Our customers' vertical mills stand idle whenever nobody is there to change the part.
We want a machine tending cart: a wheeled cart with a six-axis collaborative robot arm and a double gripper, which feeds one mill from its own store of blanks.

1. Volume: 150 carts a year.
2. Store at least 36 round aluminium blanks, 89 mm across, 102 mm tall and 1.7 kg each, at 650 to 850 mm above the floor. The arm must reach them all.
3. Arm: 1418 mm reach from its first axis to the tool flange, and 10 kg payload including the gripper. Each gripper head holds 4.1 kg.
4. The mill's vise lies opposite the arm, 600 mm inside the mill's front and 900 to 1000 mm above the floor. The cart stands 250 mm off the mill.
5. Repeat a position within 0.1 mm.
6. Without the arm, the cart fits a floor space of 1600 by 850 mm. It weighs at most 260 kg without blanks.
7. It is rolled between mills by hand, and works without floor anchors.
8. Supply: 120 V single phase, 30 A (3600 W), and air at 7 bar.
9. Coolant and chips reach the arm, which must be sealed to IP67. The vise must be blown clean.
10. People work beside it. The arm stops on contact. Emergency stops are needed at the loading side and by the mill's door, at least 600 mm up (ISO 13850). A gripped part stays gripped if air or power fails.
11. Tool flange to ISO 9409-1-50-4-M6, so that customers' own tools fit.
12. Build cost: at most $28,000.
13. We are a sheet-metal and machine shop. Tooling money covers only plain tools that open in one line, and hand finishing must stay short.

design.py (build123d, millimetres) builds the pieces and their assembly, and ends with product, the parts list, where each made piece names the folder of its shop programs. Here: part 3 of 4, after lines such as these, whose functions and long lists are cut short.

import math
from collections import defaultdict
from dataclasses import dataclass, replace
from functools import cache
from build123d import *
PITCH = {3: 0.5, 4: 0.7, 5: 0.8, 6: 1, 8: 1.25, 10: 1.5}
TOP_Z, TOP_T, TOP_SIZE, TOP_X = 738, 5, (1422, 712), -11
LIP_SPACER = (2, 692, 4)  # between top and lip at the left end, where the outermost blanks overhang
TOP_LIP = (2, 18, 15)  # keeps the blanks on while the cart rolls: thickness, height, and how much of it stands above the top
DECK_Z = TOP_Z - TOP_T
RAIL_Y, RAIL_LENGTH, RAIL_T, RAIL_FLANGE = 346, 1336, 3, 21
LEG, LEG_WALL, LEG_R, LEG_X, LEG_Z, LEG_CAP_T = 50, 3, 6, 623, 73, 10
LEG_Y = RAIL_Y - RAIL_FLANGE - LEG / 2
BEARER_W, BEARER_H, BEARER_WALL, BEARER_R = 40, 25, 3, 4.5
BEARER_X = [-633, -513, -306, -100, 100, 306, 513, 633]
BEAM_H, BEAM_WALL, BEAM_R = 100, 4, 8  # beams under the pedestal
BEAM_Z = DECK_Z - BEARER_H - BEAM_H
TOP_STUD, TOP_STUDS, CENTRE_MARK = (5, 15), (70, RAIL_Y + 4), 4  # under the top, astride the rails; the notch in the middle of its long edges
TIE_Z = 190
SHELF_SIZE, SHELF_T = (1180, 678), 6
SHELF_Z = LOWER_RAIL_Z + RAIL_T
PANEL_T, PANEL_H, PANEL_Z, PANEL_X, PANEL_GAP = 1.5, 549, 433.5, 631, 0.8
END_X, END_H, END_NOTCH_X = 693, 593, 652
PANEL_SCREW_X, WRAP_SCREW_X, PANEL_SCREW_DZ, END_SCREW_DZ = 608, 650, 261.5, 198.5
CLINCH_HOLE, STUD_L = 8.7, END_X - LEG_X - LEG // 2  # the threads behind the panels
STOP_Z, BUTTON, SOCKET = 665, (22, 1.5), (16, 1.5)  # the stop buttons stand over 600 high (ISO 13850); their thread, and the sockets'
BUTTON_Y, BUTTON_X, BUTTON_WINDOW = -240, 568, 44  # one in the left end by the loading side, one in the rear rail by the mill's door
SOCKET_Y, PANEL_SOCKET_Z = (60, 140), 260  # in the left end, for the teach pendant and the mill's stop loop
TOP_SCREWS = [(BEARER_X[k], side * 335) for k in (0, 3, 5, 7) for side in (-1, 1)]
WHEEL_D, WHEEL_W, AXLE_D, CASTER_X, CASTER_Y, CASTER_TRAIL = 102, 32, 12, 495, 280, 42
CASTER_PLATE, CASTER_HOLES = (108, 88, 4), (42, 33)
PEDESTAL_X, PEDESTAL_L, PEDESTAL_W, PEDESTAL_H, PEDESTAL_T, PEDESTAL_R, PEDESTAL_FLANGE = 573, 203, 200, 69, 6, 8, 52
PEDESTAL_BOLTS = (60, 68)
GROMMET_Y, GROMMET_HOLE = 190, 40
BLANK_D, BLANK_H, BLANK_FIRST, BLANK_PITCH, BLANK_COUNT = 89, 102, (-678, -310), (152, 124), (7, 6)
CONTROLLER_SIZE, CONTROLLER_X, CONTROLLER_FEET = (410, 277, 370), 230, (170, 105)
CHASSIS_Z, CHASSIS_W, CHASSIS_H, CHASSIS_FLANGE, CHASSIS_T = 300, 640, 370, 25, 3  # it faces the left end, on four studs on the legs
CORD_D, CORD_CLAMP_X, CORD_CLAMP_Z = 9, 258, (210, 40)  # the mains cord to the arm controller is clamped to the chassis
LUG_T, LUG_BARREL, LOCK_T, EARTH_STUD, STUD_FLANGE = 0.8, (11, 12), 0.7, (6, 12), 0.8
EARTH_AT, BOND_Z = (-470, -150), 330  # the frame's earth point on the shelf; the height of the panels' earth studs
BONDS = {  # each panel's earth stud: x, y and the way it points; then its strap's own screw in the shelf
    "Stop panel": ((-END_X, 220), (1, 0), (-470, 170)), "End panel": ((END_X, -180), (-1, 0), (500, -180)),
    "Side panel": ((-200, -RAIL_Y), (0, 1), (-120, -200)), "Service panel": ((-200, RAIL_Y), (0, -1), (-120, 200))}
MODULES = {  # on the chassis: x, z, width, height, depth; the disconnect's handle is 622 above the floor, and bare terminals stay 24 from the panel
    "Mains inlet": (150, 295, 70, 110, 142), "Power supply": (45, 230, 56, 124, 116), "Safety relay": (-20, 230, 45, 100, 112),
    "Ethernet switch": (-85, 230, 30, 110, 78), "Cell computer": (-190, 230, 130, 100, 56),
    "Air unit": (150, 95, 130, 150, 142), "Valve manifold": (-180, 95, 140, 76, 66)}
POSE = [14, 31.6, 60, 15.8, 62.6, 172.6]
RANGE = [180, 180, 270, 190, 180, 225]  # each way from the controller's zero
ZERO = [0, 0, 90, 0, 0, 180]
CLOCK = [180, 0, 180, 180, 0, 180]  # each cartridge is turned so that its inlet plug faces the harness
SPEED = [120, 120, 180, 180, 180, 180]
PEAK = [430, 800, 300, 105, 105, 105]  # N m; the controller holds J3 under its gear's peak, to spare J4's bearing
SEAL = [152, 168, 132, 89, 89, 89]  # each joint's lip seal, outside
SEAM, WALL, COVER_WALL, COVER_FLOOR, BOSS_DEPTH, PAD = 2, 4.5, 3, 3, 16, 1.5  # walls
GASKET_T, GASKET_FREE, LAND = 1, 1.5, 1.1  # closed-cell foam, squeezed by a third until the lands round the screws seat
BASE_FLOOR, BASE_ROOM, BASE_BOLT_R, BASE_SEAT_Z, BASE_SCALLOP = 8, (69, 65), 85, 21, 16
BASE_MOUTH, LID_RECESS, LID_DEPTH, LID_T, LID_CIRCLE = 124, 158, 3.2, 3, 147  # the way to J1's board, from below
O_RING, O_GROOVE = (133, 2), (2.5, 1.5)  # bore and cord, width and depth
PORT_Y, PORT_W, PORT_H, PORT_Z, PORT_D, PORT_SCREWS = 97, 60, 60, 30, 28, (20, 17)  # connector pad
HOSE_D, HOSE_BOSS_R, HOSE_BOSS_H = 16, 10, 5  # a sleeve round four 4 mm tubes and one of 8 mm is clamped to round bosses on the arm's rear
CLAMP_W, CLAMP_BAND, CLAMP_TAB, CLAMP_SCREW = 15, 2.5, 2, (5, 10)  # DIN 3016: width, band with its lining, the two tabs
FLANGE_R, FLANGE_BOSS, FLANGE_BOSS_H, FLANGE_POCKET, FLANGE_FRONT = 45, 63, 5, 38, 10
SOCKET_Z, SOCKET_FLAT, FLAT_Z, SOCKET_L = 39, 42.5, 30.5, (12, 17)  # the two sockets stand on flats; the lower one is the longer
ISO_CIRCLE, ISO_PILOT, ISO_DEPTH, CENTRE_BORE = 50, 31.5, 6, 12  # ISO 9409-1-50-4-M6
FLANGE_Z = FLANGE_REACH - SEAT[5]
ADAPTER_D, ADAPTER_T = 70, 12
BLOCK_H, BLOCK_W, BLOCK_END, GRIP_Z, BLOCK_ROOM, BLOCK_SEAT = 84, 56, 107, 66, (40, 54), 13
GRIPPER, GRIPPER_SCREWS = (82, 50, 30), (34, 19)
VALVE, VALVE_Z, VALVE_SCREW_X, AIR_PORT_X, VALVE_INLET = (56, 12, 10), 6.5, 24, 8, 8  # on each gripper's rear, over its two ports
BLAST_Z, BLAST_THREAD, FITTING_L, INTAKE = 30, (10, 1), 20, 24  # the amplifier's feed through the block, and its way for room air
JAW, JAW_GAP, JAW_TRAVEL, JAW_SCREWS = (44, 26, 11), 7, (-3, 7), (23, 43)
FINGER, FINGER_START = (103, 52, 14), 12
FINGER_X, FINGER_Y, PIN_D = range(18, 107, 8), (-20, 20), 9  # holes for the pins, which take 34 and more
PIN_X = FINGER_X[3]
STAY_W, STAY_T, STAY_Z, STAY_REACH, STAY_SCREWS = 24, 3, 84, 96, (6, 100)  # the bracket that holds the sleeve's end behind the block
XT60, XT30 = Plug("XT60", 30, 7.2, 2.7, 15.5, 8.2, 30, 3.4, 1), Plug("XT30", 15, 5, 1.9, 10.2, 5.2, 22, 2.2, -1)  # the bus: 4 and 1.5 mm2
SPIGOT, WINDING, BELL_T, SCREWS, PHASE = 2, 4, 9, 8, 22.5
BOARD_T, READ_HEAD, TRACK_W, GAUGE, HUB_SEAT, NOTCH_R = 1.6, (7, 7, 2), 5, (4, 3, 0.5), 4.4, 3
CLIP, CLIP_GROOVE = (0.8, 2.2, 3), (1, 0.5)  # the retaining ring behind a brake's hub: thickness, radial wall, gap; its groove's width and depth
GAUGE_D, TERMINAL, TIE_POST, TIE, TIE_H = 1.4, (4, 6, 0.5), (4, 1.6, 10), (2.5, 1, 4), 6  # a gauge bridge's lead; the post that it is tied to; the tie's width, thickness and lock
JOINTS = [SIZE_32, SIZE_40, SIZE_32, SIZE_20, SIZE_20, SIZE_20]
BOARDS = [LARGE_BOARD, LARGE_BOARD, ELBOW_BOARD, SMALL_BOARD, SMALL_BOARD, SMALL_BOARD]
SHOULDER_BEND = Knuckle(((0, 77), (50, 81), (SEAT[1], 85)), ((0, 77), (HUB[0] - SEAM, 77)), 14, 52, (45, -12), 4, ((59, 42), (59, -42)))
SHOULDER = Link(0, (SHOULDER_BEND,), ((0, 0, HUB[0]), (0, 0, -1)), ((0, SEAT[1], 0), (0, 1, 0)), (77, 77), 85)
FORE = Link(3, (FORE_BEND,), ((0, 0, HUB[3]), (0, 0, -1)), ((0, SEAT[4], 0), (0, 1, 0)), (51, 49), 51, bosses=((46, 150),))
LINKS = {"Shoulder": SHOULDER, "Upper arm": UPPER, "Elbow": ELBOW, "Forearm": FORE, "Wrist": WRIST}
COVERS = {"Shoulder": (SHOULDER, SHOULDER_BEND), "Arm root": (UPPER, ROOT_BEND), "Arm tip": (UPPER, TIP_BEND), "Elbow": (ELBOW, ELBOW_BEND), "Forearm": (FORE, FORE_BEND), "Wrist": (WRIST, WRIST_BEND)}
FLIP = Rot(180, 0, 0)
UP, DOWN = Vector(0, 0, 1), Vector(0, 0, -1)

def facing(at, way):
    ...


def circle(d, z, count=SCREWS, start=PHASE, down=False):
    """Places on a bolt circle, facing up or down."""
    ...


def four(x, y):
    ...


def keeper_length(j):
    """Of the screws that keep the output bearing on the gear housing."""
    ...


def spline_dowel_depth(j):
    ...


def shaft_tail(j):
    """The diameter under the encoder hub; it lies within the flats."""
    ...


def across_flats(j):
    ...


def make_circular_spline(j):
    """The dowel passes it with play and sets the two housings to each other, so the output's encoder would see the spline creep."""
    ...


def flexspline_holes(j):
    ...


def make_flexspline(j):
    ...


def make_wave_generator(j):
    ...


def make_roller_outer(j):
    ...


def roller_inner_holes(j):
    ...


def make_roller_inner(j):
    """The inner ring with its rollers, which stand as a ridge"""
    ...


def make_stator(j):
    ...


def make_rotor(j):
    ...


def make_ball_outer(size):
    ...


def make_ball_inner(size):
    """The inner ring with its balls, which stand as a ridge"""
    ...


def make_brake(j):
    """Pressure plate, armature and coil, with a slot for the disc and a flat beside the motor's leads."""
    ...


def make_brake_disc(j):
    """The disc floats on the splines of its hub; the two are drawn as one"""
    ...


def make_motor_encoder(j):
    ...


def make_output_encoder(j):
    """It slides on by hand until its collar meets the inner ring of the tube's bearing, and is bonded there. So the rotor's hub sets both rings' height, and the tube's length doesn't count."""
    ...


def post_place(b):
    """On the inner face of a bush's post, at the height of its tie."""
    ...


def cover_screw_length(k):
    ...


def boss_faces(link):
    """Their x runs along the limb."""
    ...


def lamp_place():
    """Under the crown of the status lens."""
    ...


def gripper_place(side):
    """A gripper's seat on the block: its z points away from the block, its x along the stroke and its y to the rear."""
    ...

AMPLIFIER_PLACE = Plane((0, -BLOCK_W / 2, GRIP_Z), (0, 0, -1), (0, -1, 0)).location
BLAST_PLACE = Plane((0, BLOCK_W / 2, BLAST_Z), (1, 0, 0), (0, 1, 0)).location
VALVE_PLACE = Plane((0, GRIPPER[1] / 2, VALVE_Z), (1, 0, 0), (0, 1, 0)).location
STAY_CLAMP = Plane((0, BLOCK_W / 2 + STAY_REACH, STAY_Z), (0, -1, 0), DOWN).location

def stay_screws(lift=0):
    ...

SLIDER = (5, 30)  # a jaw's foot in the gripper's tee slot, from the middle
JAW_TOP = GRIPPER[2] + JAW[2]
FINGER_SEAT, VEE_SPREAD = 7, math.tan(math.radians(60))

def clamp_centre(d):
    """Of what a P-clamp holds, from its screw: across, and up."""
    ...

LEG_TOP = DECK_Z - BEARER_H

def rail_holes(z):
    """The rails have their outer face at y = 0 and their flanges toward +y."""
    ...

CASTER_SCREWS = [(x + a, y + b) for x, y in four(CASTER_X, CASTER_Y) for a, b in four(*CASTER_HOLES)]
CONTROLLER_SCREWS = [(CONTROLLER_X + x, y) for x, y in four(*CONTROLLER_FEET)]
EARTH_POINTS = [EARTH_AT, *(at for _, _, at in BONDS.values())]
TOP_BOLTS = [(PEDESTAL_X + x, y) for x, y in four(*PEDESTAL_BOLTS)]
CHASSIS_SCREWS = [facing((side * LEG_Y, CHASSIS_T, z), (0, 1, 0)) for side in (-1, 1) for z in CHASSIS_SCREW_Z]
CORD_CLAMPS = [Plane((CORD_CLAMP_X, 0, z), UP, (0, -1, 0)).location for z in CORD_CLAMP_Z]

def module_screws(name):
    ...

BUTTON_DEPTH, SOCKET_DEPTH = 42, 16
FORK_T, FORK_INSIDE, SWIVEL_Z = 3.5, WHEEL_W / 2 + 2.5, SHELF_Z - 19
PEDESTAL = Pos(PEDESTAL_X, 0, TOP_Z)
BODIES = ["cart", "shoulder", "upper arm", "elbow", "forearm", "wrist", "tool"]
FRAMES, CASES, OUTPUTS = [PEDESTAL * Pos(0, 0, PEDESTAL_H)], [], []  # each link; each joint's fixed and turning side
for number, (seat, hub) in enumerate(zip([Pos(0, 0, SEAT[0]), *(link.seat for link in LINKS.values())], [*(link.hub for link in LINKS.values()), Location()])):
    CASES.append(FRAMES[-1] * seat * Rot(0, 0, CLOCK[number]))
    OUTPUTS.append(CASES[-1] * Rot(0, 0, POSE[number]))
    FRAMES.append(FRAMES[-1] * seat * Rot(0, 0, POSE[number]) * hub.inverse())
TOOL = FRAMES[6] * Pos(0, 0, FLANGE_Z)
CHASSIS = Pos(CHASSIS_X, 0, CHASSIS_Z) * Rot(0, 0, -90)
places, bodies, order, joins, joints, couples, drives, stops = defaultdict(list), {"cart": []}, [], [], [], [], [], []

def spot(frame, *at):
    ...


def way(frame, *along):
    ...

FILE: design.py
def copy(piece, at, body="cart"):
    places[piece].append(at)
    name = f"{piece}-{len(places[piece])}"
    bodies.setdefault(body, []).append(name)
    return name


def step(copies, frame, along, travel, steps=order):
    steps.append({"put": copies, "from": way(frame, *along), "travel": travel})


def fit(piece, at, body="cart", along=UP, travel=100, steps=order, **held):
    """Puts one copy in place, from a direction of its own frame; held names its joins."""
    name = copy(piece, at, body)
    step([name], at, along, travel, steps)
    joins.extend([name, other, kind] for kind, others in held.items() for other in others)
    return name


def by_path(*moves, steps=order):
    """The last step takes several straight moves, from its place outward."""
    steps[-1] = {"put": steps[-1]["put"], "path": list(moves)}


def fit_all(piece, ats, body="cart", travel=60, steps=order):
    """Puts parallel fasteners in, each from its own +z."""
    names = [copy(piece, at, body) for at in ats]
    step(names, ats[0], UP, travel, steps)
    return names


def screws(d, length, frame, ats, body="cart", steps=order, travel=60):
    """Into tapped metal they go with medium thread lock; the covers' go in dry, as it cracks PC-ABS."""
    return fit_all(f"Screw M{d}x{length}", [frame * at for at in ats], body, length + travel, steps)


def bolts(b, z, frame, body, steps, down=False, travel=60):
    return screws(b.d, b.length, frame, b.at(z, down), body, steps, travel)


def dowel(j, at, body, steps, into, length=1):
    """at: its lower end."""
    return fit(f"Dowel {j.dowel[0]}x{j.dowel[length]}", at, body, travel=40, steps=steps, press=[into])


def group(name, steps, frame, along, travel, into=order):
    """Builds the steps aside, then puts them in as one."""
    order.append({"group": name, "steps": steps})
    step([f"@{name}"], frame, along, travel, into)


def hinge(name, on, moves, frame, along=UP, **more):
    joints.append({"name": name, "type": "hinge", "on": on, "moves": moves, "at": spot(frame, 0, 0, 0), "axis": way(frame, *along), **more})


def end_studs(side):
    return [facing((side * (LEG_X + LEG / 2), y, PANEL_Z + z), (side, 0, 0)) for y, z in four(LEG_Y, END_SCREW_DZ)]


def lay_out_rail(piece, at, z, held):
    """Its clinch nuts are pressed in before it is welded on."""
    steps = []
    rail = fit(piece, at, steps=steps, weld=held)
    nuts = fit_all("Clinch nut", [at * place * Pos(0, 0, -RAIL_T) * FLIP for place in rail_holes(z)[0].places], travel=10, steps=steps)
    joins.extend([nut, rail, "press"] for nut in nuts)
    group(rail.lower(), steps, at, (0, -1, 0), 100)
    return rail


def lay_out_frame():
    """The welded frame (MIG; the studs by drawn arc). Only the right end carries the arm; the left has a second tie, which leaves room for the disconnect."""
    legs, beams = {}, []
    for side in (-1, 1):
        turn = Rot(0, 0, 90 - 90 * side)
        first = fit("Leg", turn * Pos(LEG_X, LEG_Y))
        tie = fit("Cross tie", turn * Pos(LEG_X, 0, TIE_Z), along=(0, -1, 0), weld=[first])
        piece, height = ("End beam", BEAM_H) if side > 0 else ("Cross tie", LEG)
        beams.append(fit(piece, turn * Pos(LEG_X, 0, LEG_TOP - height / 2), along=(0, -1, 0), weld=[first]))
        legs[side, side], legs[side, -side] = first, fit("Leg", turn * Pos(LEG_X, -LEG_Y), along=(0, -1, 0), weld=[tie, beams[-1]])
        for at in end_studs(side):
            fit("Panel stud", at, weld=[legs[side, math.copysign(1, at.position.Y)]])
    for at in (CHASSIS * screw * Pos(0, 0, -CHASSIS_T - STUD_L) for screw in CHASSIS_SCREWS):
        fit("Panel stud", at, weld=[legs[-1, math.copysign(1, at.position.Y)]])
    for (i, j), leg in legs.items():
        fit("Leg cap", Pos(i * LEG_X, j * LEG_Y, LEG_Z - LEG_CAP_T), along=DOWN, weld=[leg])
    rails = {}
    for side in (1, -1):
        at, held = Pos(0, side * RAIL_Y) * Rot(0, 0, 90 + 90 * side), [legs[-1, side], legs[1, side]]
        lower = lay_out_rail("Lower rail", at, PANEL_Z - PANEL_SCREW_DZ, held + ([shelf] if side < 0 else []))
        rails[side] = lay_out_rail("Upper rail", at, PANEL_Z + PANEL_SCREW_DZ, held + (beams[2:] if side < 0 else []))
        if side > 0:
            shelf = fit("Shelf", Pos(0, 0, SHELF_Z), along=(0, -1, 0), travel=720, weld=[lower])
            beams.append(fit("Inner beam", Pos(BEARER_X[-2], 0, BEAM_Z + BEAM_H / 2), travel=150, weld=[rails[1]]))
    under = {BEARER_X[0]: beams[:1], BEARER_X[-1]: beams[1:2], BEARER_X[-2]: beams[2:]}
    for x in BEARER_X:
        bearer = fit("Bearer", Pos(x, 0, DECK_Z - BEARER_H / 2), weld=[*rails.values(), *under.get(x, [])])
        for y in (y for screw_x, y in TOP_SCREWS if screw_x == x):  # tacked through the bearer's open ends
            fit("Weld nut M5", Pos(x, y, DECK_Z - BEARER_WALL) * FLIP, weld=[bearer])
            by_path([0, 0, -2], [0, math.copysign(30, y), 0])
    for x, y in TOP_BOLTS:  # welded below, and ground flush
        fit("Crush sleeve", Pos(x, y, BEAM_Z), travel=140, weld=under[x])


def lay_out_running_gear():
    for n, (x, y) in enumerate(four(CASTER_X, CASTER_Y), 1):
        at, wheel, swivel = Pos(x, y), f"wheel {n}", f"swivel {n}"
        axle = at * Pos(-CASTER_TRAIL if x < 0 else 0, 0, WHEEL_D / 2) * Rot(90, 0, 0)
        if x < 0:
            unit = [copy("Swivel plate", at), copy("Swivel fork", at, swivel), copy("Swivel wheel", axle, wheel)]
            hinge(swivel, "cart", swivel, at * Pos(0, 0, SWIVEL_Z + 10))
        else:
            unit = [copy("Rigid caster", at), copy("Rigid wheel", axle, wheel)]
        hinge(wheel, swivel if x < 0 else "cart", wheel, axle)
        step(unit, at, DOWN, 150)
        screws(8, 25, at, [Pos(a, b, SHELF_Z - CASTER_PLATE[2]) * FLIP for a, b in four(*CASTER_HOLES)], travel=140)
    fit_all("Nut M8", [Pos(x, y, SHELF_Z + SHELF_T) for x, y in CASTER_SCREWS], travel=120)
    for x, y in four(LEG_X, LEG_Y):
        fit("Levelling foot", Pos(x, y), along=DOWN)


def fit_p_clamp(d, at, body="cart", steps=order):
    fit(f"P-clamp {d}", at, body, travel=30, steps=steps)
    screws(*CLAMP_SCREW, at, [Pos(0, 0, CLAMP_TAB)], body, steps)


def fit_earth_lug(at, steps=order):
    """On a serrated washer; gives the place of its screw or nut."""
    fit("Lock washer", at, steps=steps)
    fit("Earth lug", at * Pos(0, 0, LOCK_T), steps=steps)
    return at * Pos(0, 0, LOCK_T + LUG_T)


REAR_BUTTON = facing((BUTTON_X, RAIL_Y, STOP_Z), (0, 1, 0))


def lay_out_controls():
    fit("Arm controller", Pos(CONTROLLER_X, 0, SHELF_Z + SHELF_T))
    by_path([0, 0, 70], [0, -600, 0])
    screws(8, 16, Pos(0, 0, SHELF_Z), [Pos(x, y) * FLIP for x, y in CONTROLLER_SCREWS], travel=140)
    steps = []
    fit("Chassis", CHASSIS, steps=steps)
    for name in MODULES:
        fit(name, CHASSIS, along=(0, -1, 0), steps=steps)
    screws(4, 10, CHASSIS, [facing((x, CHASSIS_T, z), (0, 1, 0)) for name in MODULES for x, z in module_screws(name)], steps=steps)
    for at in CORD_CLAMPS:
        fit_p_clamp(CORD_D, CHASSIS * at, steps=steps)
    order.extend([{"group": "system controller", "steps": steps}, {"put": ["@system controller"], "path": [[160, 0, 0], [0, 0, -80], [0, 720, 0]]}])
    for piece, lift in (("Panel washer", 0), ("Panel screw", 1.6)):
        fit_all(piece, [CHASSIS * at * Pos(0, 0, lift) for at in CHASSIS_SCREWS])
        by_path([40, 0, 0], [0, 0, -80], [0, 720, 0])
    for x, y in EARTH_POINTS:
        screws(6, 10, fit_earth_lug(Pos(x, y, SHELF_Z + SHELF_T)), [Location()])
    fit("Stop button", REAR_BUTTON)
    fit("Button nut", REAR_BUTTON * Pos(0, 0, -RAIL_T) * FLIP, travel=60)


def lay_out_top():
    steps = []
    top = fit("Infeed top", Pos(0, 0, DECK_Z), steps=steps)
    for x, y in four(*TOP_STUDS):
        fit("Top stud", Pos(x, y, DECK_Z) * FLIP, steps=steps, weld=[top])
    spacer = fit("Lip spacer", Pos(TOP_X - TOP_SIZE[0] / 2, 0, TOP_Z - 0.5), steps=steps, weld=[top])
    for turn, held in ((0, [top]), (180, [top, spacer])):  # welded from below, where the top's edge stands free
        fit("Top lip", Pos(TOP_X - LIP_SPACER[0] / 2, 0, TOP_Z + TOP_LIP[2] - TOP_LIP[1]) * Rot(0, 0, turn), steps=steps, weld=held)
    group("top", steps, Location(), UP, 100)
    fit_all("Top screw", [Pos(x, y, TOP_Z) for x, y in TOP_SCREWS])
    fit("Grommet", Pos(PEDESTAL_X, GROMMET_Y, DECK_Z), snap=[top])
    steps = []
    pedestal = fit("Pedestal", PEDESTAL, steps=steps)
    for at in circle(2 * BASE_BOLT_R, PEDESTAL_H - PEDESTAL_T, 4, 45, True):
        fit("Weld nut M8", PEDESTAL * at, travel=20, steps=steps, weld=[pedestal])
    for x, y in four(*PEDESTAL_BOLTS):
        fit("Weld nut M10", PEDESTAL * Pos(x, y, PEDESTAL_T), travel=20, steps=steps, weld=[pedestal])
    for at in circle(2 * BASE_BOLT_R, PEDESTAL_H - 8, 2, 0):
        fit("Base dowel", PEDESTAL * at, steps=steps, press=[pedestal])
    group("pedestal", steps, PEDESTAL, UP, 100)
    below = [Pos(x, y, BEAM_Z) * FLIP for x, y in TOP_BOLTS]
    fit_all("Washer M10", below)
    fit_all("Pedestal bolt", [at * Pos(0, 0, 2) for at in below], travel=170)
    return top


def on_stop_panel(y, z):
    return facing((-END_X - PANEL_T, y, z), (-1, 0, 0))


def earth_stud_place(panel):
    """Its x points down."""
    at, along, _ = BONDS[panel]
    return Plane((*at, BOND_Z), DOWN, (*along, 0)).location


def lay_out_panels():
    def button(ats):
        fit_all("Panel washer", [at for at in ats])
        fit_all("Panel screw", [at * Pos(0, 0, 1.6) for at in ats])

    def bonded(piece, at):
        """Its earth stud is welded on by capacitor discharge before the coat, and masked."""
        steps, stud = [], earth_stud_place(piece)
        panel = fit(piece, at, steps=steps)
        fit("Earth stud", stud, steps=steps, weld=[panel])
        fit("Nut M6", fit_earth_lug(stud * Pos(0, 0, STUD_FLANGE), steps), steps=steps)
        return steps

    left, right = Pos(0, 0, PANEL_Z) * Rot(0, 180, 0), Pos(0, 0, PANEL_Z)
    steps = bonded("Stop panel", left)
    for piece, nut, at in (("Stop button", "Button nut", on_stop_panel(BUTTON_Y, STOP_Z)), *(("Panel socket", "Socket nut", on_stop_panel(y, PANEL_SOCKET_Z)) for y in SOCKET_Y)):
        fit(piece, at, steps=steps)
        fit(nut, at * Pos(0, 0, -PANEL_T) * FLIP, steps=steps)
    group("stop panel", steps, left, (1, 0, 0), 150)
    group("end panel", bonded("End panel", right), right, (1, 0, 0), 150)
    for side in (-1, 1):
        button([at * Pos(0, 0, STUD_L + PANEL_T) for at in end_studs(side)])
    for side, piece in ((-1, "Side panel"), (1, "Service panel")):
        at = Plane((0, side * RAIL_Y, PANEL_Z), (1, 0, 0), (0, side, 0)).location
        group(piece.lower(), bonded(piece, at), at, UP, 100)
        button([at * Pos(x, z, PANEL_T) for reach in (PANEL_SCREW_X, WRAP_SCREW_X) for x, z in four(reach, PANEL_SCREW_DZ)])


def board_place(k):
    return CASES[k] * Pos(0, 0, JOINTS[k].board_face) * FLIP


def plug_places(b):
    """On the board: bus in, bus out, motor."""
    return Pos(*b.inlet[1:], BOARD_T) * Rot(0, 0, 90), Pos(0, b.outlet[1], BOARD_T) * Rot(0, 0, -90), Pos(0, -b.motor[1], 0) * FLIP


def on_ring_wall(j, size, angle, z):
    return Rot(0, 0, angle) * Plane((math.sqrt(j.ring[0] ** 2 - size[1] ** 2) / 2, 0, z), UP, (-1, 0, 0)).location


def gauge_places(j):
    """Round the inside of the torque ring's wall. Opposite gauges make one bridge, in which side loads cancel; the two bridges check each other."""
    return [on_ring_wall(j, GAUGE, angle, (j.ring_floor + j.roller_face - SPIGOT) / 2) for angle in range(0, 360, 90)]


def terminal_places(j):
    """One for each bridge, on the stiff part of the ring and between the flexspline's screws."""
    return [on_ring_wall(j, TERMINAL, angle, j.roller_face + 1) for angle in (0, 90)]


def bush_places(k):
    """In the board and in the torque ring."""
    return board_place(k) * Pos(0, 0, BOARD_T), OUTPUTS[k] * Pos(0, 0, JOINTS[k].ring_floor) * Rot(0, 0, 135)


def lay_out_sensor(k, steps):
    j, output, body, aside = JOINTS[k], OUTPUTS[k], BODIES[k + 1], []
    torque_ring = fit(f"Torque ring {j.size}", output, body, steps=aside)
    tube = fit(f"Cable tube {j.size}", output, body, DOWN, 40, aside, press=[torque_ring])
    for piece, ats in (("Strain gauge", gauge_places(j)), ("Gauge terminal", terminal_places(j))):
        for at in ats:
            fit(piece, output * at, body, travel=5, steps=aside, glue=[torque_ring])
    bush = fit(f"Cable bush {j.board.way}", bush_places(k)[1], body, steps=aside, glue=[torque_ring])
    dowel(j, output * j.rim.dowel(j.roller_face)[0], body, aside, torque_ring)
    group(f"J{k + 1} sensor", aside, output, UP, 170, steps)
    bolts(j.hub, j.ring_floor, output, body, steps)
    screws(3, 10, output, j.rim.keepers(j.out - 3.2), body, steps)
    return tube, bush

def lay_out_board(k, steps):
    j, b, at, body, aside = JOINTS[k], BOARDS[k], board_place(k), BODIES[k], []
    fit_all(f"Standoff M3x{j.bell_back - j.board_face:g}", [CASES[k] * p for p in circle(b.circle, j.bell_back, 4, 45, True)], body, steps=steps)
    board = fit(b.name, at, body, steps=aside)
    bush = fit(f"Cable bush {b.way}", bush_places(k)[0], body, steps=aside, glue=[board])
    for r in b.tracks:
        fit("Read head", at * Pos(r, 0) * FLIP, body, steps=aside, solder=[board])
    for (plug, *_), place in zip((b.inlet, b.outlet, b.motor), plug_places(b)):
        fit(f"Plug {plug.name}", at * place, body, steps=aside, solder=[board])
    group(f"J{k + 1} board", aside, at, UP, 60, steps)
    screws(3, 6, at, circle(b.circle, BOARD_T, 4, 45), body, steps)
    return bush


def lay_out_cartridge(k):
    """One joint, built and tested on the bench. The faces round the gear's grease get anaerobic flange sealant.
    The wave generator is pressed on bare, with the shaft's tail on the anvil. The encoder hub takes its seal and bearing aside, and is pressed on with the shaft's tip on the anvil,
    so no press loads the rotor's bearings; cup and spline follow. The cable tube passes the seal behind a fitting cone. The torque ring's neck is clocked to 0.02 before the keepers are tightened."""
    j, case, output, fixed, moving, rotor, steps = JOINTS[k], CASES[k], OUTPUTS[k], BODIES[k], BODIES[k + 1], f"J{k + 1} rotor", []
    named = lambda piece: f"{piece} {j.size}"
    rear = lambda piece, body, **held: fit(named(piece), case, body, DOWN, 160, steps, **held)

    def bearing(size, z, outer, inner, into=steps):
        rings = [copy(f"Bearing {size[3]} outer", case * Pos(0, 0, z), outer), copy(f"Bearing {size[3]} inner", case * Pos(0, 0, z), inner)]
        step(rings, case, DOWN, 120, into)
        return rings

    housing = fit(named("Motor housing"), case, fixed, steps=steps)
    stator = rear("Stator", fixed, glue=[housing])
    rear("Preload spring", fixed)
    front = bearing(j.ball, j.motor_front, fixed, rotor)
    shaft = rear("Rotor shaft", rotor, press=[front[1]])
    magnets = rear("Rotor", rotor, glue=[shaft])
    rear("End bell", fixed)
    bolts(j.bell, j.bell_back, case, fixed, steps, True)
    back = bearing(j.ball, j.bell_back, fixed, rotor)
    brake = [copy(named("Brake"), case, fixed), copy(named("Brake disc"), case, rotor)]
    step(brake, case, DOWN, 80, steps)
    screws(3, j.brake[1] + 4, case, circle(j.brake_circle, j.brake_back + 3, 3, 30, True), fixed, steps)
    joins.extend([piece, shaft, "press"] for piece in (back[1], brake[1]))
    if j.flats:
        rear("Retaining ring", rotor, snap=[shaft])
    cam = fit(named("Wave generator"), case, rotor, steps=steps, press=[shaft])
    aside = []
    hub = fit(named("Encoder hub"), case, rotor, steps=aside, press=[shaft])
    fit(f"Shaft seal {j.tube}", case * Pos(0, 0, j.tail - 1 - j.guide[2]), rotor, DOWN, 40, aside, press=[hub])
    guide = bearing(j.guide, j.tail - 1 - 2 * j.guide[2], rotor, moving, aside)
    joins.append([guide[0], hub, "press"])
    group(f"J{k + 1} encoder hub", aside, case, DOWN, 60, steps)
    dowel(j, case * j.tie.dowel(j.gear_back - spline_dowel_depth(j))[0], fixed, steps, housing, 2)
    gear = [copy(named("Circular spline"), case, fixed), copy(named("Flexspline"), output, moving)]
    step(gear, case, UP, 80, steps)
    gear_housing = fit(named("Gear housing"), case, fixed, steps=steps)
    bolts(j.tie, j.tie_seat, case, fixed, steps)
    step([copy(named("Output bearing outer"), case, fixed), copy(named("Output bearing inner"), output, moving)], case, UP, 60, steps)
    screws(3, keeper_length(j), case, j.mount.keepers(j.roller_face), fixed, steps)
    dowel(j, output * j.hub.dowel(j.flange[1] - j.dowel[1] / 2)[0], moving, steps, gear[1])
    tube, ring_bush = lay_out_sensor(k, steps)
    rear("Motor encoder", rotor, glue=[hub])
    fit(named("Output encoder"), output, moving, DOWN, 60, steps, glue=[tube])
    for bush, at, body in zip((lay_out_board(k, steps), ring_bush), bush_places(k), (fixed, moving)):
        tie = copy("Cable tie", at * post_place(j.board), body)
        steps.append({"put": [tie], "in_place": "tied"})
        joins.append([tie, bush, "tie"])
    order.append({"group": f"J{k + 1}", "steps": steps})

    angle = POSE[k] - ZERO[k]
    hinge(f"J{k + 1}", fixed, moving, case * Pos(0, 0, j.flange[1] + j.roller[2] / 2), range=[-RANGE[k] - angle, RANGE[k] - angle])
    hinge(rotor, fixed, rotor, case * Pos(0, 0, j.motor_front - j.motor[1] / 2 - WINDING - 1))
    couples.append({"follows": rotor, "drive": f"J{k + 1}", "ratio": -j.ratio, "between": [cam, gear[1]], "unit": True})
    drives.append({"joint": f"J{k + 1}", "by": [stator, magnets], "rated": j.rated, "peak": PEAK[k], "speed": SPEED[k], "brake": True})
    return gear_housing


def lay_out_base(steps):
    """Closes the base on the bench, once J1 is in it and plugged, and bolts it down."""
    base, lid = FRAMES[0], FRAMES[0] * Pos(0, 0, LID_DEPTH) * FLIP
    port = base * Plane((0, PORT_Y, PORT_Z), (1, 0, 0), (0, 1, 0)).location
    fit("Connector box", port, steps=steps)
    screws(4, 12, port, [Pos(x, y, 4) for x, y in four(*PORT_SCREWS)], steps=steps)
    fit("O-ring", lid * Pos(0, 0, -O_GROOVE[1] / 2), steps=steps)
    fit("Base lid", lid, steps=steps)
    fit_all("Lid screw", [lid * at for at in circle(LID_CIRCLE, LID_T)], steps=steps)
    group("base", steps, base, UP, 100)
    screws(8, 40, base, circle(2 * BASE_BOLT_R, BASE_SEAT_Z, 4, 45), travel=100)


def socket_place(side):
    return FRAMES[6] * facing((side * SOCKET_FLAT, 0, SOCKET_Z), (side, 0, 0))


def lay_out_flange_unit():
    """Its sockets are screwed in on the bench; their leads go down J6's tube as it is put on."""
    steps = []
    unit = fit("Flange unit", FRAMES[6], "tool", steps=steps)
    fit("Sealing cap", FRAMES[6] * Pos(0, 0, FLANGE_Z - FLANGE_FRONT), "tool", steps=steps, press=[unit])
    for piece, side in (("Tool socket", 1), ("Long tool socket", -1)):
        fit(piece, socket_place(side), "tool", steps=steps)
    group("flange unit", steps, FRAMES[6], UP, 100)


HOSE_CLAMPS = [(link, FRAMES[link.joint + 1] * at) for link in LINKS.values() for at in boss_faces(link)]


def lay_out_arm():
    bench = []
    carrier = fit("Base", FRAMES[0], steps=bench)
    fit("Base band", FRAMES[0], steps=bench, glue=[carrier])
    for k, (name, link) in enumerate([*LINKS.items(), ("Flange unit", None)]):
        j, frame, body, steps = JOINTS[k], FRAMES[k + 1], BODIES[k + 1], order if k else bench
        gear_housing = lay_out_cartridge(k)
        dowel(j, CASES[k] * j.mount.dowel(-j.dowel[1] / 2)[0], BODIES[k], steps, carrier)
        step([f"@J{k + 1}"], CASES[k], UP, 200, steps)
        bolts(j.mount, j.roller_face, CASES[k], BODIES[k], steps)
        if k == 0:
            lay_out_base(bench)
        fit(f"Joint seal {SEAL[k]}", CASES[k], BODIES[k], press=[gear_housing])
        if link:
            carrier = copy(name, frame, body)
            step([carrier], CASES[k], UP, 100)
        else:
            lay_out_flange_unit()
        bolts(j.rim, j.out + j.web, OUTPUTS[k], body, order, travel=420 if link is FORE else 190)  # straight in through the cover's opening
        if link and link.band:
            fit(f"{name} band", frame, body, glue=[carrier])
    for name, (link, k) in COVERS.items():
        rim, body = FRAMES[link.joint + 1] * k.rim, BODIES[link.joint + 1]
        fit(f"{name} gasket", rim * Pos(0, 0, -GASKET_T), body, glue=[f"{[*LINKS][link.joint]}-1"])  # self-adhesive; drawn free, so it reaches into the cover by its squeeze
        if link is SHOULDER:
            steps = []
            cover = fit("Shoulder cover", rim, body, steps=steps)
            lens = fit("Status lens", rim, body, steps=steps, glue=[cover])
            fit("Status LED", rim * lamp_place(), body, DOWN, steps=steps, glue=[lens])
            group("lit cover", steps, rim, UP, 100)
        else:
            fit(f"{name} cover", rim, body)
        screws(k.thread, cover_screw_length(k), rim, [Pos(x, w, COVER_FLOOR) for x, w in k.spots], body)
    for link, at in HOSE_CLAMPS:
        fit_p_clamp(HOSE_D, at, BODIES[link.joint + 1])


def lay_out_gripper():
    fit("Tool dowel", TOOL * Pos(ISO_CIRCLE / 2, 0, -7), "tool", press=["Flange unit-1"])
    fit("Adapter", TOOL, "tool")
    fit("Gripper block", TOOL, "tool")
    screws(6, 35, TOOL, circle(ISO_CIRCLE, ADAPTER_T + BLOCK_SEAT, 4, 45), "tool", travel=110)
    fit("Air fitting", TOOL * BLAST_PLACE, "tool")
    fit("Air amplifier", TOOL * AMPLIFIER_PLACE, "tool")
    fit("Hose stay", TOOL, "tool", (0, 1, 0))
    screws(4, 10, TOOL, stay_screws(STAY_T), "tool", travel=110)
    fit_p_clamp(HOSE_D, TOOL * STAY_CLAMP, "tool")
    for name, side in (("upper", 1), ("lower", -1)):
        seat = TOOL * gripper_place(side)
        sides = [(f"{name} jaw", seat), (f"{name} counter jaw", seat * Rot(0, 0, 180))]
        case, jaws = copy("Gripper body", seat, "tool"), [copy("Gripper jaw", at, body) for body, at in sides]
        step([case, *jaws], seat, UP, 80)
        fit("Check valve", seat * VALVE_PLACE, "tool")
        screws(3, 16, seat * VALVE_PLACE, [Pos(s * VALVE_SCREW_X, 0, VALVE[2]) for s in (-1, 1)], "tool")
        screws(5, 30, seat, [Pos(x, y, GRIPPER[2] - 10) for x, y in four(*GRIPPER_SCREWS)], "tool")
        for jaw, (body, at) in zip(jaws, sides):
            plate = at * Pos(0, 0, JAW_TOP)
            fit("Finger", plate, body)
            screws(5, 16, plate, [Pos(x, 0, FINGER_SEAT) for x in JAW_SCREWS], body)
            fit_all("Finger pin", [plate * Pos(PIN_X, y, FINGER[2]) for y in FINGER_Y], body)
            joints.append({"name": body, "type": "slide", "on": "tool", "moves": body, "at": spot(at, sum(SLIDER) / 2, 0, 20), "axis": way(at, 1, 0, 0), "range": list(JAW_TRAVEL)})
            stops.extend({"joint": body, "at": end, "between": [jaw, case]} for end in JAW_TRAVEL)
        couples.append({"follows": sides[1][0], "drive": sides[0][0], "ratio": 1, "between": jaws[::-1], "unit": True})
        drives.append({"joint": sides[0][0], "by": [case, jaws[0]], "rated": 200, "peak": 240, "speed": 80})


def lay_out():
    lay_out_frame()
    lay_out_running_gear()
    lay_out_controls()
    top = lay_out_top()
    lay_out_arm()
    lay_out_gripper()
    lay_out_panels()
    blanks = fit_all("Blank", [Pos(BLANK_FIRST[0] + i * BLANK_PITCH[0], BLANK_FIRST[1] + k * BLANK_PITCH[1], TOP_Z) for i in range(BLANK_COUNT[0]) for k in range(BLANK_COUNT[1])])
    joins.extend([blank, top, "rests"] for blank in blanks)


# ---------------------------------------------------------------- harness
# Loose, finely stranded cores pass each joint unclamped, so they wind round each other over the whole run from board to board. Each lead's plug passes its tube.
# The two gauge leads are coiled round them, and go in with them on the bench. They are tied to a post at each end of the tube, so a joint's turn only winds the coil up,
# by under 360 degrees a metre of lead. They end on bonded terminals; from there a flat ribbon, bonded to the wall, joins the gauges.
LEAD_D, SIGNAL_D, TOOL_LEAD_D, RIBBON_T, CORE_D, EARTH_D, ARM_CABLE_D, SMALL_PLUG_H = 3, 3.2, 2.6, 0.3, 1, 4, 12, 7.3
COIL_TURNS, COIL_ROOM = {12: 21, 21: 14}, 0.4  # by the tube's bore; the room to its wall
BUS_WAYS = [  # through each link, from its hub to the next board: y, z and direction
    [(-12, 66, -1, -0.5)], [(30, 14, -1, 1), (6, 70, -0.1, 1), (-12, 600, 0, 1)], [(56, 4, -1, 0.5), (42, 40, 0, 1)], [(0, 320, 0, -1), (-14, 110, -0.1, -1)], [(42, 0, -1, 0.2)]]
LAMP_LOOP = [(30, 22, -18, (1, 1, -0.3)), (44, 0, -22, (0, -1, 0)), (26, -14, -12, (-1, 0, 0))]  # slack, to lift the cover and unplug it
HOSE_LOOPS = [  # before each clamp: link, place and direction. Each has the slack for the joints that it spans
    [(1, (20, -265, 0), (-0.2, 0.4, -0.9)), (1, (-20, -95, -95), (-0.1, 1, -0.1))], [],
    [(2, (0, 120, 550), (0, 1, 0.3)), (3, (135, -180, 55), (-0.7, -0.5, -0.5)), (3, (40, -155, 5), (-0.6, 0.8, -0.1))], [(4, (-75, 150, 300), (0.2, 0.1, -0.8))],
    [(4, (-50, 110, 55), (-0.8, 0.6, -0.1)), (5, (-35, -220, 85), (0, -0.4, 0.7)), (6, (-15, 215, 75), (-0.1, -0.7, 0.8))]]


def point(k, frame, at, along):
    return [BODIES[k], spot(frame, *at), way(frame, *along)]


def cable(d, through, finish="black rubber"):
    return {"d": d, "finish": finish, "through": through}


def through_tube(k, x, y):
    """x, y: in the board's frame, as shares of the bore's radius."""
    j = JOINTS[k]
    r, start, end = j.board.way / 2, j.code_face + 2, j.ring_floor + 1
    return [point(k + (n > 1), CASES[k] * Rot(0, 0, POSE[k] * n / 4), (x * r, -y * r, start + (end - start) * n / 4), UP) for n in range(5)]


def gauge_lead(k, n):
    """From its plug up to the board's post, through the tube as a coil, and from the ring's post to its terminal."""
    j, b, (rear, front), side = JOINTS[k], BOARDS[k], bush_places(k), 2 * n - 1
    tied = lambda body, bush, x, along: point(body, bush * post_place(b), (x * GAUGE_D / 2, GAUGE_D / 2, TIE[0]), along)
    r, start, end = (b.way - GAUGE_D) / 2 - COIL_ROOM, j.code_face + 3, j.tube_end - 3
    sweep = 360 * COIL_TURNS[b.way] + POSE[k] + 135 - 360
    count = round(sweep / 90)
    rise = (end - start) / count
    coil = [point(k + (i > count / 2), CASES[k] * Rot(0, 0, 90 + (sweep + 180) * i / count), (r, 0, start + rise * (i - side)), (0, r * math.pi / 2, rise)) for i in range(1, count)]
    x, y = b.signals[2 + n]
    over = point(k, rear, (x / 2, (y - b.way / 2) / 2, TIE_POST[2] + 4 + 2 * n), (-x, -y - b.way / 2, 0))
    post, pad = tied(k + 1, front, side, UP), point(k + 1, OUTPUTS[k] * terminal_places(j)[n], (TERMINAL[0] / 2, 0, GAUGE_D / 2), (-1, 0, 0))
    lift, across = Plane(front).z_dir, Vector(pad[1]) - Vector(post[1])
    crest = point(k + 1, Pos(Vector(post[1]) + across / 2 + lift * 8), (0, 0, 0), across - lift * across.dot(lift))
    return [at_small_plug(k, 2 + n, UP), over, tied(k, rear, -side, DOWN), *coil, post, crest, pad]


def along_link(k, x):
    return [point(k + 1, FRAMES[k + 1], (x * math.cos(math.radians(CLOCK[k])), y, z), (0, dy, dz)) for y, z, dy, dz in BUS_WAYS[k]]


def at_small_plug(k, number, along, aside=0):
    x, y = BOARDS[k].signals[number]
    return point(k, board_place(k), (x + aside, y, BOARD_T + SMALL_PLUG_H), along)


def bus_into(k, pole):
    """A power core's way over the board's rim to the inlet."""
    b, board = BOARDS[k], board_place(k)
    plug, x, y = b.inlet
    x, z = x + pole * plug.pitch / 2, BOARD_T + plug.thickness / 2
    return [point(k, board, (0.7 * x, 0.48 * b.d, z + 4), (-0.3, -1, 0)), point(k, board, (x, y + plug.reach, z), (0, -1, 0))]


def signals_into(k):
    x, y = BOARDS[k].signals[0]
    return [point(k, board_place(k), (x, y + 8.5, BOARD_T + SMALL_PLUG_H + 8.5), (0, -1, 0)), at_small_plug(k, 0, DOWN)]


def joint_cables(k):
    j, b, board, cables = JOINTS[k], BOARDS[k], board_place(k), []
    plug, y = b.outlet
    if k < 5:
        for pole, finish in ((plug.plus, "red plastic"), (-plug.plus, "black plastic")):
            x = pole * (plug.core / 2 + 0.15)
            start = point(k, board, (pole * plug.pitch / 2, y - plug.reach, BOARD_T + plug.thickness / 2), (0, -1, 0))
            cables.append(cable(plug.core, [start, *through_tube(k, 2 * x / b.way, 0.2), *along_link(k, x), *bus_into(k + 1, pole)], finish))
        cables.append(cable(SIGNAL_D, [at_small_plug(k, 1, UP), *through_tube(k, 0, -0.28), *along_link(k, 6), *signals_into(k + 1)]))
    else:
        for side in (-1, 1):
            pocket = [point(6, FRAMES[6], (side * r, 0, SOCKET_Z), (side, 0, 0)) for r in (FLANGE_POCKET / 2 - 2, SOCKET_FLAT - 7)]
            cables.append(cable(TOOL_LEAD_D, [at_small_plug(k, 1, UP, 1.5 * side), *through_tube(k, -0.3 * side, 0.2), *pocket]))
    plug, r = b.motor
    for phase in (-1, 0, 1):
        x = phase * plug.pitch
        cables.append(cable(plug.core, [point(k, CASES[k], (x, j.motor[0] / 2 - 5, j.motor_back + 1), DOWN), point(k, CASES[k], (x, r, j.board_face + plug.reach), DOWN)], "orange plastic"))
    for pole, finish in ((-0.6, "red plastic"), (0.6, "black plastic")):
        cables.append(cable(CORE_D, [point(k, board, (-j.brake[0] / 2, pole, -SMALL_PLUG_H - 5), (-1, 0, 0)), point(k, board, (-b.brake, pole, -SMALL_PLUG_H), UP)], finish))
    wall, top = (j.ring[0] - RIBBON_T) / 2, gauge_places(j)[0].position.Z + GAUGE[0] / 2
    for n, terminal in enumerate(terminal_places(j)):
        on_wall = lambda turn, z, along: point(k + 1, OUTPUTS[k] * Rot(0, 0, 90 * n + turn), (wall, 0, z), along)
        foot = terminal.position.Z - TERMINAL[0] / 2
        cables.append(cable(GAUGE_D, gauge_lead(k, n), "grey plastic"))
        cables.append(cable(RIBBON_T, [on_wall(0, foot, DOWN), on_wall(0, top, DOWN)], "orange plastic"))
        around = [on_wall(turn, foot - 1 + 0.5 * n, (0, 1, 0)) for turn in range(30, 151, 30)]
        cables.append(cable(RIBBON_T, [on_wall(8, foot + 0.5, (0, 1, 0)), *around, on_wall(180, top, (0, 1, -0.3))], "orange plastic"))
    return cables


def through_clamp(k, at, d, onward=1):
    return [point(k, at, (onward * x * CLAMP_W / 2, *clamp_centre(d)), (onward, 0, 0)) for x in (-1, 1)]


def on_module(name, x, z, out, sign=1):
    """A cable's end on a module's top, bottom or flank; sign is 1 where it leaves and -1 where it arrives."""
    across, up, width, height, _ = MODULES[name]
    return point(0, CHASSIS, (across + x * width / 2, -out, up + z * height / 2), (sign * x, 0, sign * z))


def air_lines():
    """The sleeve runs from the valves up through the top and along the arm's clamps to the one on the tool; there its five tubes part."""
    world, last = Location(), TOOL * STAY_CLAMP
    run = [on_module("Valve manifold", 0, -1, 33), point(0, world, (-500, 190, 255), (1, 0.1, 0)), point(0, world, (250, GROMMET_Y + 50, 330), (1, -0.1, 0.2)),
           *(point(0, world, (PEDESTAL_X, GROMMET_Y + 7, z), UP) for z in (600, TOP_Z + 10))]
    for loop, (link, at) in zip(HOSE_LOOPS, HOSE_CLAMPS):
        run += [point(k, FRAMES[k], place, along) for k, place, along in loop] + through_clamp(link.joint + 1, at, HOSE_D, -1 if link is FORE else 1)
    run += [point(k, FRAMES[k], place, along) for k, place, along in HOSE_LOOPS[-1]] + through_clamp(6, last, HOSE_D)
    across, up = clamp_centre(HOSE_D)
    parts = lambda y, z: point(6, last, (CLAMP_W / 2, across + y, up + z), (1, 0, 0))
    cables = [cable(HOSE_D, run, "grey plastic"), cable(8, [parts(0, 3), point(6, TOOL * BLAST_PLACE, (0, 0, FITTING_L), DOWN)], "blue plastic")]
    for side, port in four(1, 1):
        valve = TOOL * gripper_place(side) * VALVE_PLACE
        cables.append(cable(4, [parts(side * (3.7 + 1.7 * side * port), 2 * side * port - 2.5), point(6, valve, (port * AIR_PORT_X, 0, VALVE[2] + VALVE_INLET), DOWN)], "red plastic" if port > 0 else "blue plastic"))
    return cables


def cart_wiring():
    """What leaves the chassis passes under it. The leads of the panels are long enough to stand a panel beside the cart."""
    world, face = Location(), CONTROLLER_X - CONTROLLER_SIZE[0] / 2
    beneath = lambda x: point(0, CHASSIS, (x, 45, -45), (0, 1, 0))
    controller = lambda y: point(0, world, (face, y, CHASSIS_Z - 45), (1, 0, 0))
    lug = lambda at, along: point(0, at, (LUG_BARREL[0], 0, LOCK_T + LUG_BARREL[1]), along)
    on_shelf = lambda at: lug(Pos(*at, SHELF_Z + SHELF_T), DOWN)

    def arch(a, b, d, finish, out):
        (x, z, _, height, _), other = MODULES[a], MODULES[b][0]
        return cable(d, [on_module(a, 0, 1, out), point(0, CHASSIS, ((x + other) / 2, -out, z + height / 2 + 30), (other - x, 0, 0)), on_module(b, 0, 1, out, -1)], finish)

    cables = [cable(6, [on_module("Mains inlet", 0, -1, 50), point(0, CHASSIS, (120, -50, 216), (-1, 0, 0.1)), on_module("Power supply", 1, 0, 50, -1)]),
              *(arch("Power supply", name, LEAD_D, "red plastic", 8 * n + 12) for n, name in enumerate(("Safety relay", "Ethernet switch", "Cell computer"))),
              arch("Ethernet switch", "Cell computer", 5, "grey plastic", 38),
              cable(5, [on_module("Cell computer", 0, -1, 30), on_module("Valve manifold", 0, 1, 30, -1)], "grey plastic"),
              cable(LEAD_D, [on_module("Safety relay", 0, -1, 48), on_module("Valve manifold", 0, 1, 48, -1)], "yellow plastic"),
              cable(8, [on_module("Air unit", -1, 0, 55), on_module("Valve manifold", 1, 0, 55, -1)], "blue plastic"),
              cable(CORD_D, [on_module("Mains inlet", 1, 0, 12), *(p for at in CORD_CLAMPS for p in through_clamp(0, CHASSIS * at, CORD_D, -1)),
                             point(0, CHASSIS, (CORD_CLAMP_X - 13, -10, -5), DOWN), beneath(CORD_CLAMP_X - 20), controller(-100)]),
              *(cable(5, [on_module(name, 0, -1, 15), point(0, CHASSIS, (MODULES[name][0], -15, 0), DOWN), beneath(MODULES[name][0]), controller(y)], finish)
                for name, y, finish in (("Safety relay", -20, "yellow plastic"), ("Ethernet switch", 100, "grey plastic"))),
              cable(EARTH_D, [on_module("Mains inlet", 1, 0, 35), point(0, CHASSIS, (230, -35, 200), DOWN), point(0, CHASSIS, (230, -30, 0), DOWN), beneath(200), on_shelf(EARTH_AT)], "green plastic")]
    for panel, ((x, y), (i, k), at) in BONDS.items():
        slack = point(0, world, (x + 70 * i + 60 * abs(k), y + 70 * k, BOND_Z - 80), (i, k, -0.3))
        cables.append(cable(EARTH_D, [lug(earth_stud_place(panel) * Pos(0, 0, STUD_FLANGE), UP), slack, on_shelf(at)], "green plastic"))
    left, rear = (point(0, Pos(button.position + Plane(button).z_dir * (10 - BUTTON_DEPTH)), (0, 0, 1.5 - BUTTON[0] / 2), DOWN) for button in (on_stop_panel(BUTTON_Y, STOP_Z), REAR_BUTTON))
    cables += [cable(5, [left, point(0, CHASSIS, (205, -105, 215), (-1, 0, -0.6)), point(0, CHASSIS, (75, -128, 182), (-1, 0, -0.4)), point(0, CHASSIS, (5, -105, 148), (-1, 0.3, 0)), on_module("Safety relay", 0, -1, 96, -1)], "yellow plastic"),
               cable(5, [rear, point(0, world, (400, 300, 400), (-1, 0, -0.3)), point(0, CHASSIS, (-130, 30, -60), (0.3, -1, 0)), point(0, CHASSIS, (-40, -72, 20), UP), on_module("Safety relay", 0, -1, 72, -1)], "yellow plastic"),
               cable(5, [point(0, on_stop_panel(SOCKET_Y[0], PANEL_SOCKET_Z), (0, 0, -SOCKET_DEPTH), DOWN), point(0, CHASSIS, (-50, -84, 20), UP), on_module("Safety relay", 0, -1, 84, -1)], "yellow plastic"),
               cable(7, [point(0, on_stop_panel(SOCKET_Y[1], PANEL_SOCKET_Z), (0, 0, -SOCKET_DEPTH), DOWN), beneath(-SOCKET_Y[1] - 15), controller(120)])]
    return cables


def harness():
    base, world, cables = FRAMES[0], Location(), []
    port = lambda x: [point(0, base, (x, y, PORT_Z - 6), (0, -1, 0)) for y in (PORT_Y, PORT_Y - 26)]
    cables += [cable(XT60.core, [*port(2 - 2 * pole), *bus_into(0, pole)], finish) for pole, finish in ((XT60.plus, "red plastic"), (-XT60.plus, "black plastic"))]
    cables.append(cable(SIGNAL_D, [*port(-5), *signals_into(0)]))
    for k in range(len(JOINTS)):
        cables += joint_cables(k)
    lamp = FRAMES[1] * SHOULDER_BEND.rim * lamp_place()
    for side, finish in ((-1, "red plastic"), (1, "black plastic")):
        cables.append(cable(CORE_D, [point(1, lamp, (1.25 * side, 0, -4), DOWN), *(point(1, lamp, (x + 0.6 * side, y, z), along) for x, y, z, along in LAMP_LOOP), at_small_plug(1, 4, DOWN, 0.6 * side)], finish))
    cables += air_lines() + cart_wiring()
    cables.append(cable(ARM_CABLE_D, [point(0, world, (CONTROLLER_X + CONTROLLER_SIZE[0] / 2, 100, 420), (1, 0, 0)), *(point(0, world, (PEDESTAL_X, GROMMET_Y - 8, z), UP) for z in (600, TOP_Z + 55)),
                                      point(0, base, (0, PORT_Y + 40, PORT_Z), (0, -1, 0))]))
    return cables


# ---------------------------------------------------------------- bill of materials
WHITE, GREEN, BLUE, GREY, LEG_GREY, OLIVE = "#c9c9cc paint", "#3f9444 plastic", "#2b66a8 paint", "#c2c1be paint", "#737785 paint", "#34300f anodised aluminium"


def made(name, material, finish, threads=(), **more):
    return {name: {"folder": name.lower().replace(" ", "_"), "material": material, "finish": finish, **({"threads": [t for h in threads for t in h.threads()]} if threads else {}), **more}}


def bought(name, what, finish, grams, threads=(), material="steel", **more):
    listed = [t for h in threads for t in ([h] if isinstance(h, dict) else h.threads())]
    return {name: {"bought": what, "finish": finish, "material": material, "grams": grams, **({"threads": listed} if listed else {}), **more}}


def male(d, z0, z1, pitch=None):
    return {"male": True, "d": d, "pitch": pitch or PITCH[d], "from": [0, 0, z0], "to": [0, 0, z1]}


def female(d, z0, z1, pitch=None):
    return {**male(d, z0, z1, pitch), "male": False}


def cartridge_pieces(j):
    n, steel = j.size, lambda shape: round(shape.volume * 0.0078)
    reducer = f"strain wave reducer component set, size {n}, {j.ratio}:1, high torque"
    roller = f"crossed roller bearing {j.roller[0]}x{j.flange[0]}x{j.roller[2]}, roller circle {j.roller[1]}, C0 {j.roller[3]} kN, sealed, with mounting holes"
    motor = f"frameless servo motor {j.motor[0]}x{j.motor[1]}, 48 V {j.watts} W, wound for {j.kt} Nm/A"
    brake = f"spring-applied brake 24 V {j.brake[2]} N m, size {n}" + (f", hub bore with two flats {across_flats(j)} apart" if j.flats else "")
    pieces = {
        **made(f"Gear housing {n}", "aluminium 6061-T6", "aluminium"), **made(f"Motor housing {n}", "aluminium 6061-T6", "aluminium"), **made(f"End bell {n}", "aluminium 6061-T6", "aluminium"),
        **made(f"Rotor shaft {n}", "steel C45", "blackened steel"), **made(f"Torque ring {n}", "alloy steel 42CrMo4", "blackened steel"), **made(f"Cable tube {n}", "steel C45", "blackened steel"),
        **made(f"Encoder hub {n}", "stainless steel 303", "stainless steel"),
        **bought(f"Circular spline {n}", reducer, "steel", steel(make_circular_spline(j))), **bought(f"Flexspline {n}", reducer, "steel", steel(make_flexspline(j)), flexspline_holes(j)),
        **bought(f"Wave generator {n}", reducer, "steel", steel(make_wave_generator(j))),
        **bought(f"Output bearing outer {n}", roller, "steel", steel(make_roller_outer(j))), **bought(f"Output bearing inner {n}", roller, "steel", steel(make_roller_inner(j)), roller_inner_holes(j)),
        **bought(f"Stator {n}", motor, "copper", round(0.85 * steel(make_stator(j)))), **bought(f"Rotor {n}", motor, "blackened steel", steel(make_rotor(j))),
        **bought(f"Preload spring {n}", f"wave spring washer for bearing {j.ball[3]}", "blackened steel", 1, material="spring steel"),
        **bought(f"Brake {n}", brake, "blackened steel", round(0.85 * steel(make_brake(j)))), **bought(f"Brake disc {n}", brake, "steel", steel(make_brake_disc(j))),
        **bought(f"Motor encoder {n}", f"absolute magnetic encoder ring, track {2 * j.board.tracks[1]}, bore {j.ball[0] + 3}", "black plastic", steel(make_motor_encoder(j))),
        **bought(f"Output encoder {n}", f"absolute magnetic encoder ring on a steel carrier with a collar, track {2 * j.board.tracks[0]}, bore {j.tube}", "black plastic", steel(make_output_encoder(j))),
        **bought(f"Shaft seal {j.tube}", "rotary shaft seal {}x{}x{}, FKM".format(*j.guide), "black rubber", 1, material="rubber FKM"),
        **made(f"Cable bush {j.board.way}", "PA12", "white plastic")}
    if j.flats:
        pieces |= bought(f"Retaining ring {n}", f"flat-wire retaining ring for a {shaft_tail(j)} shaft, {CLIP[0]} thick", "blackened steel", 1.4, material="spring steel")
    for size, clearance in ((j.ball, ", clearance C3"), (j.guide, "")):  # the rotor's tight journals would use up a normal clearance
        what = "ball bearing {3}-2RS, {0}x{1}x{2}".format(*size) + clearance
        pieces |= bought(f"Bearing {size[3]} outer", what, "steel", round(0.7 * steel(make_ball_outer(size)))) | bought(f"Bearing {size[3]} inner", what, "steel", steel(make_ball_inner(size)))
    return pieces
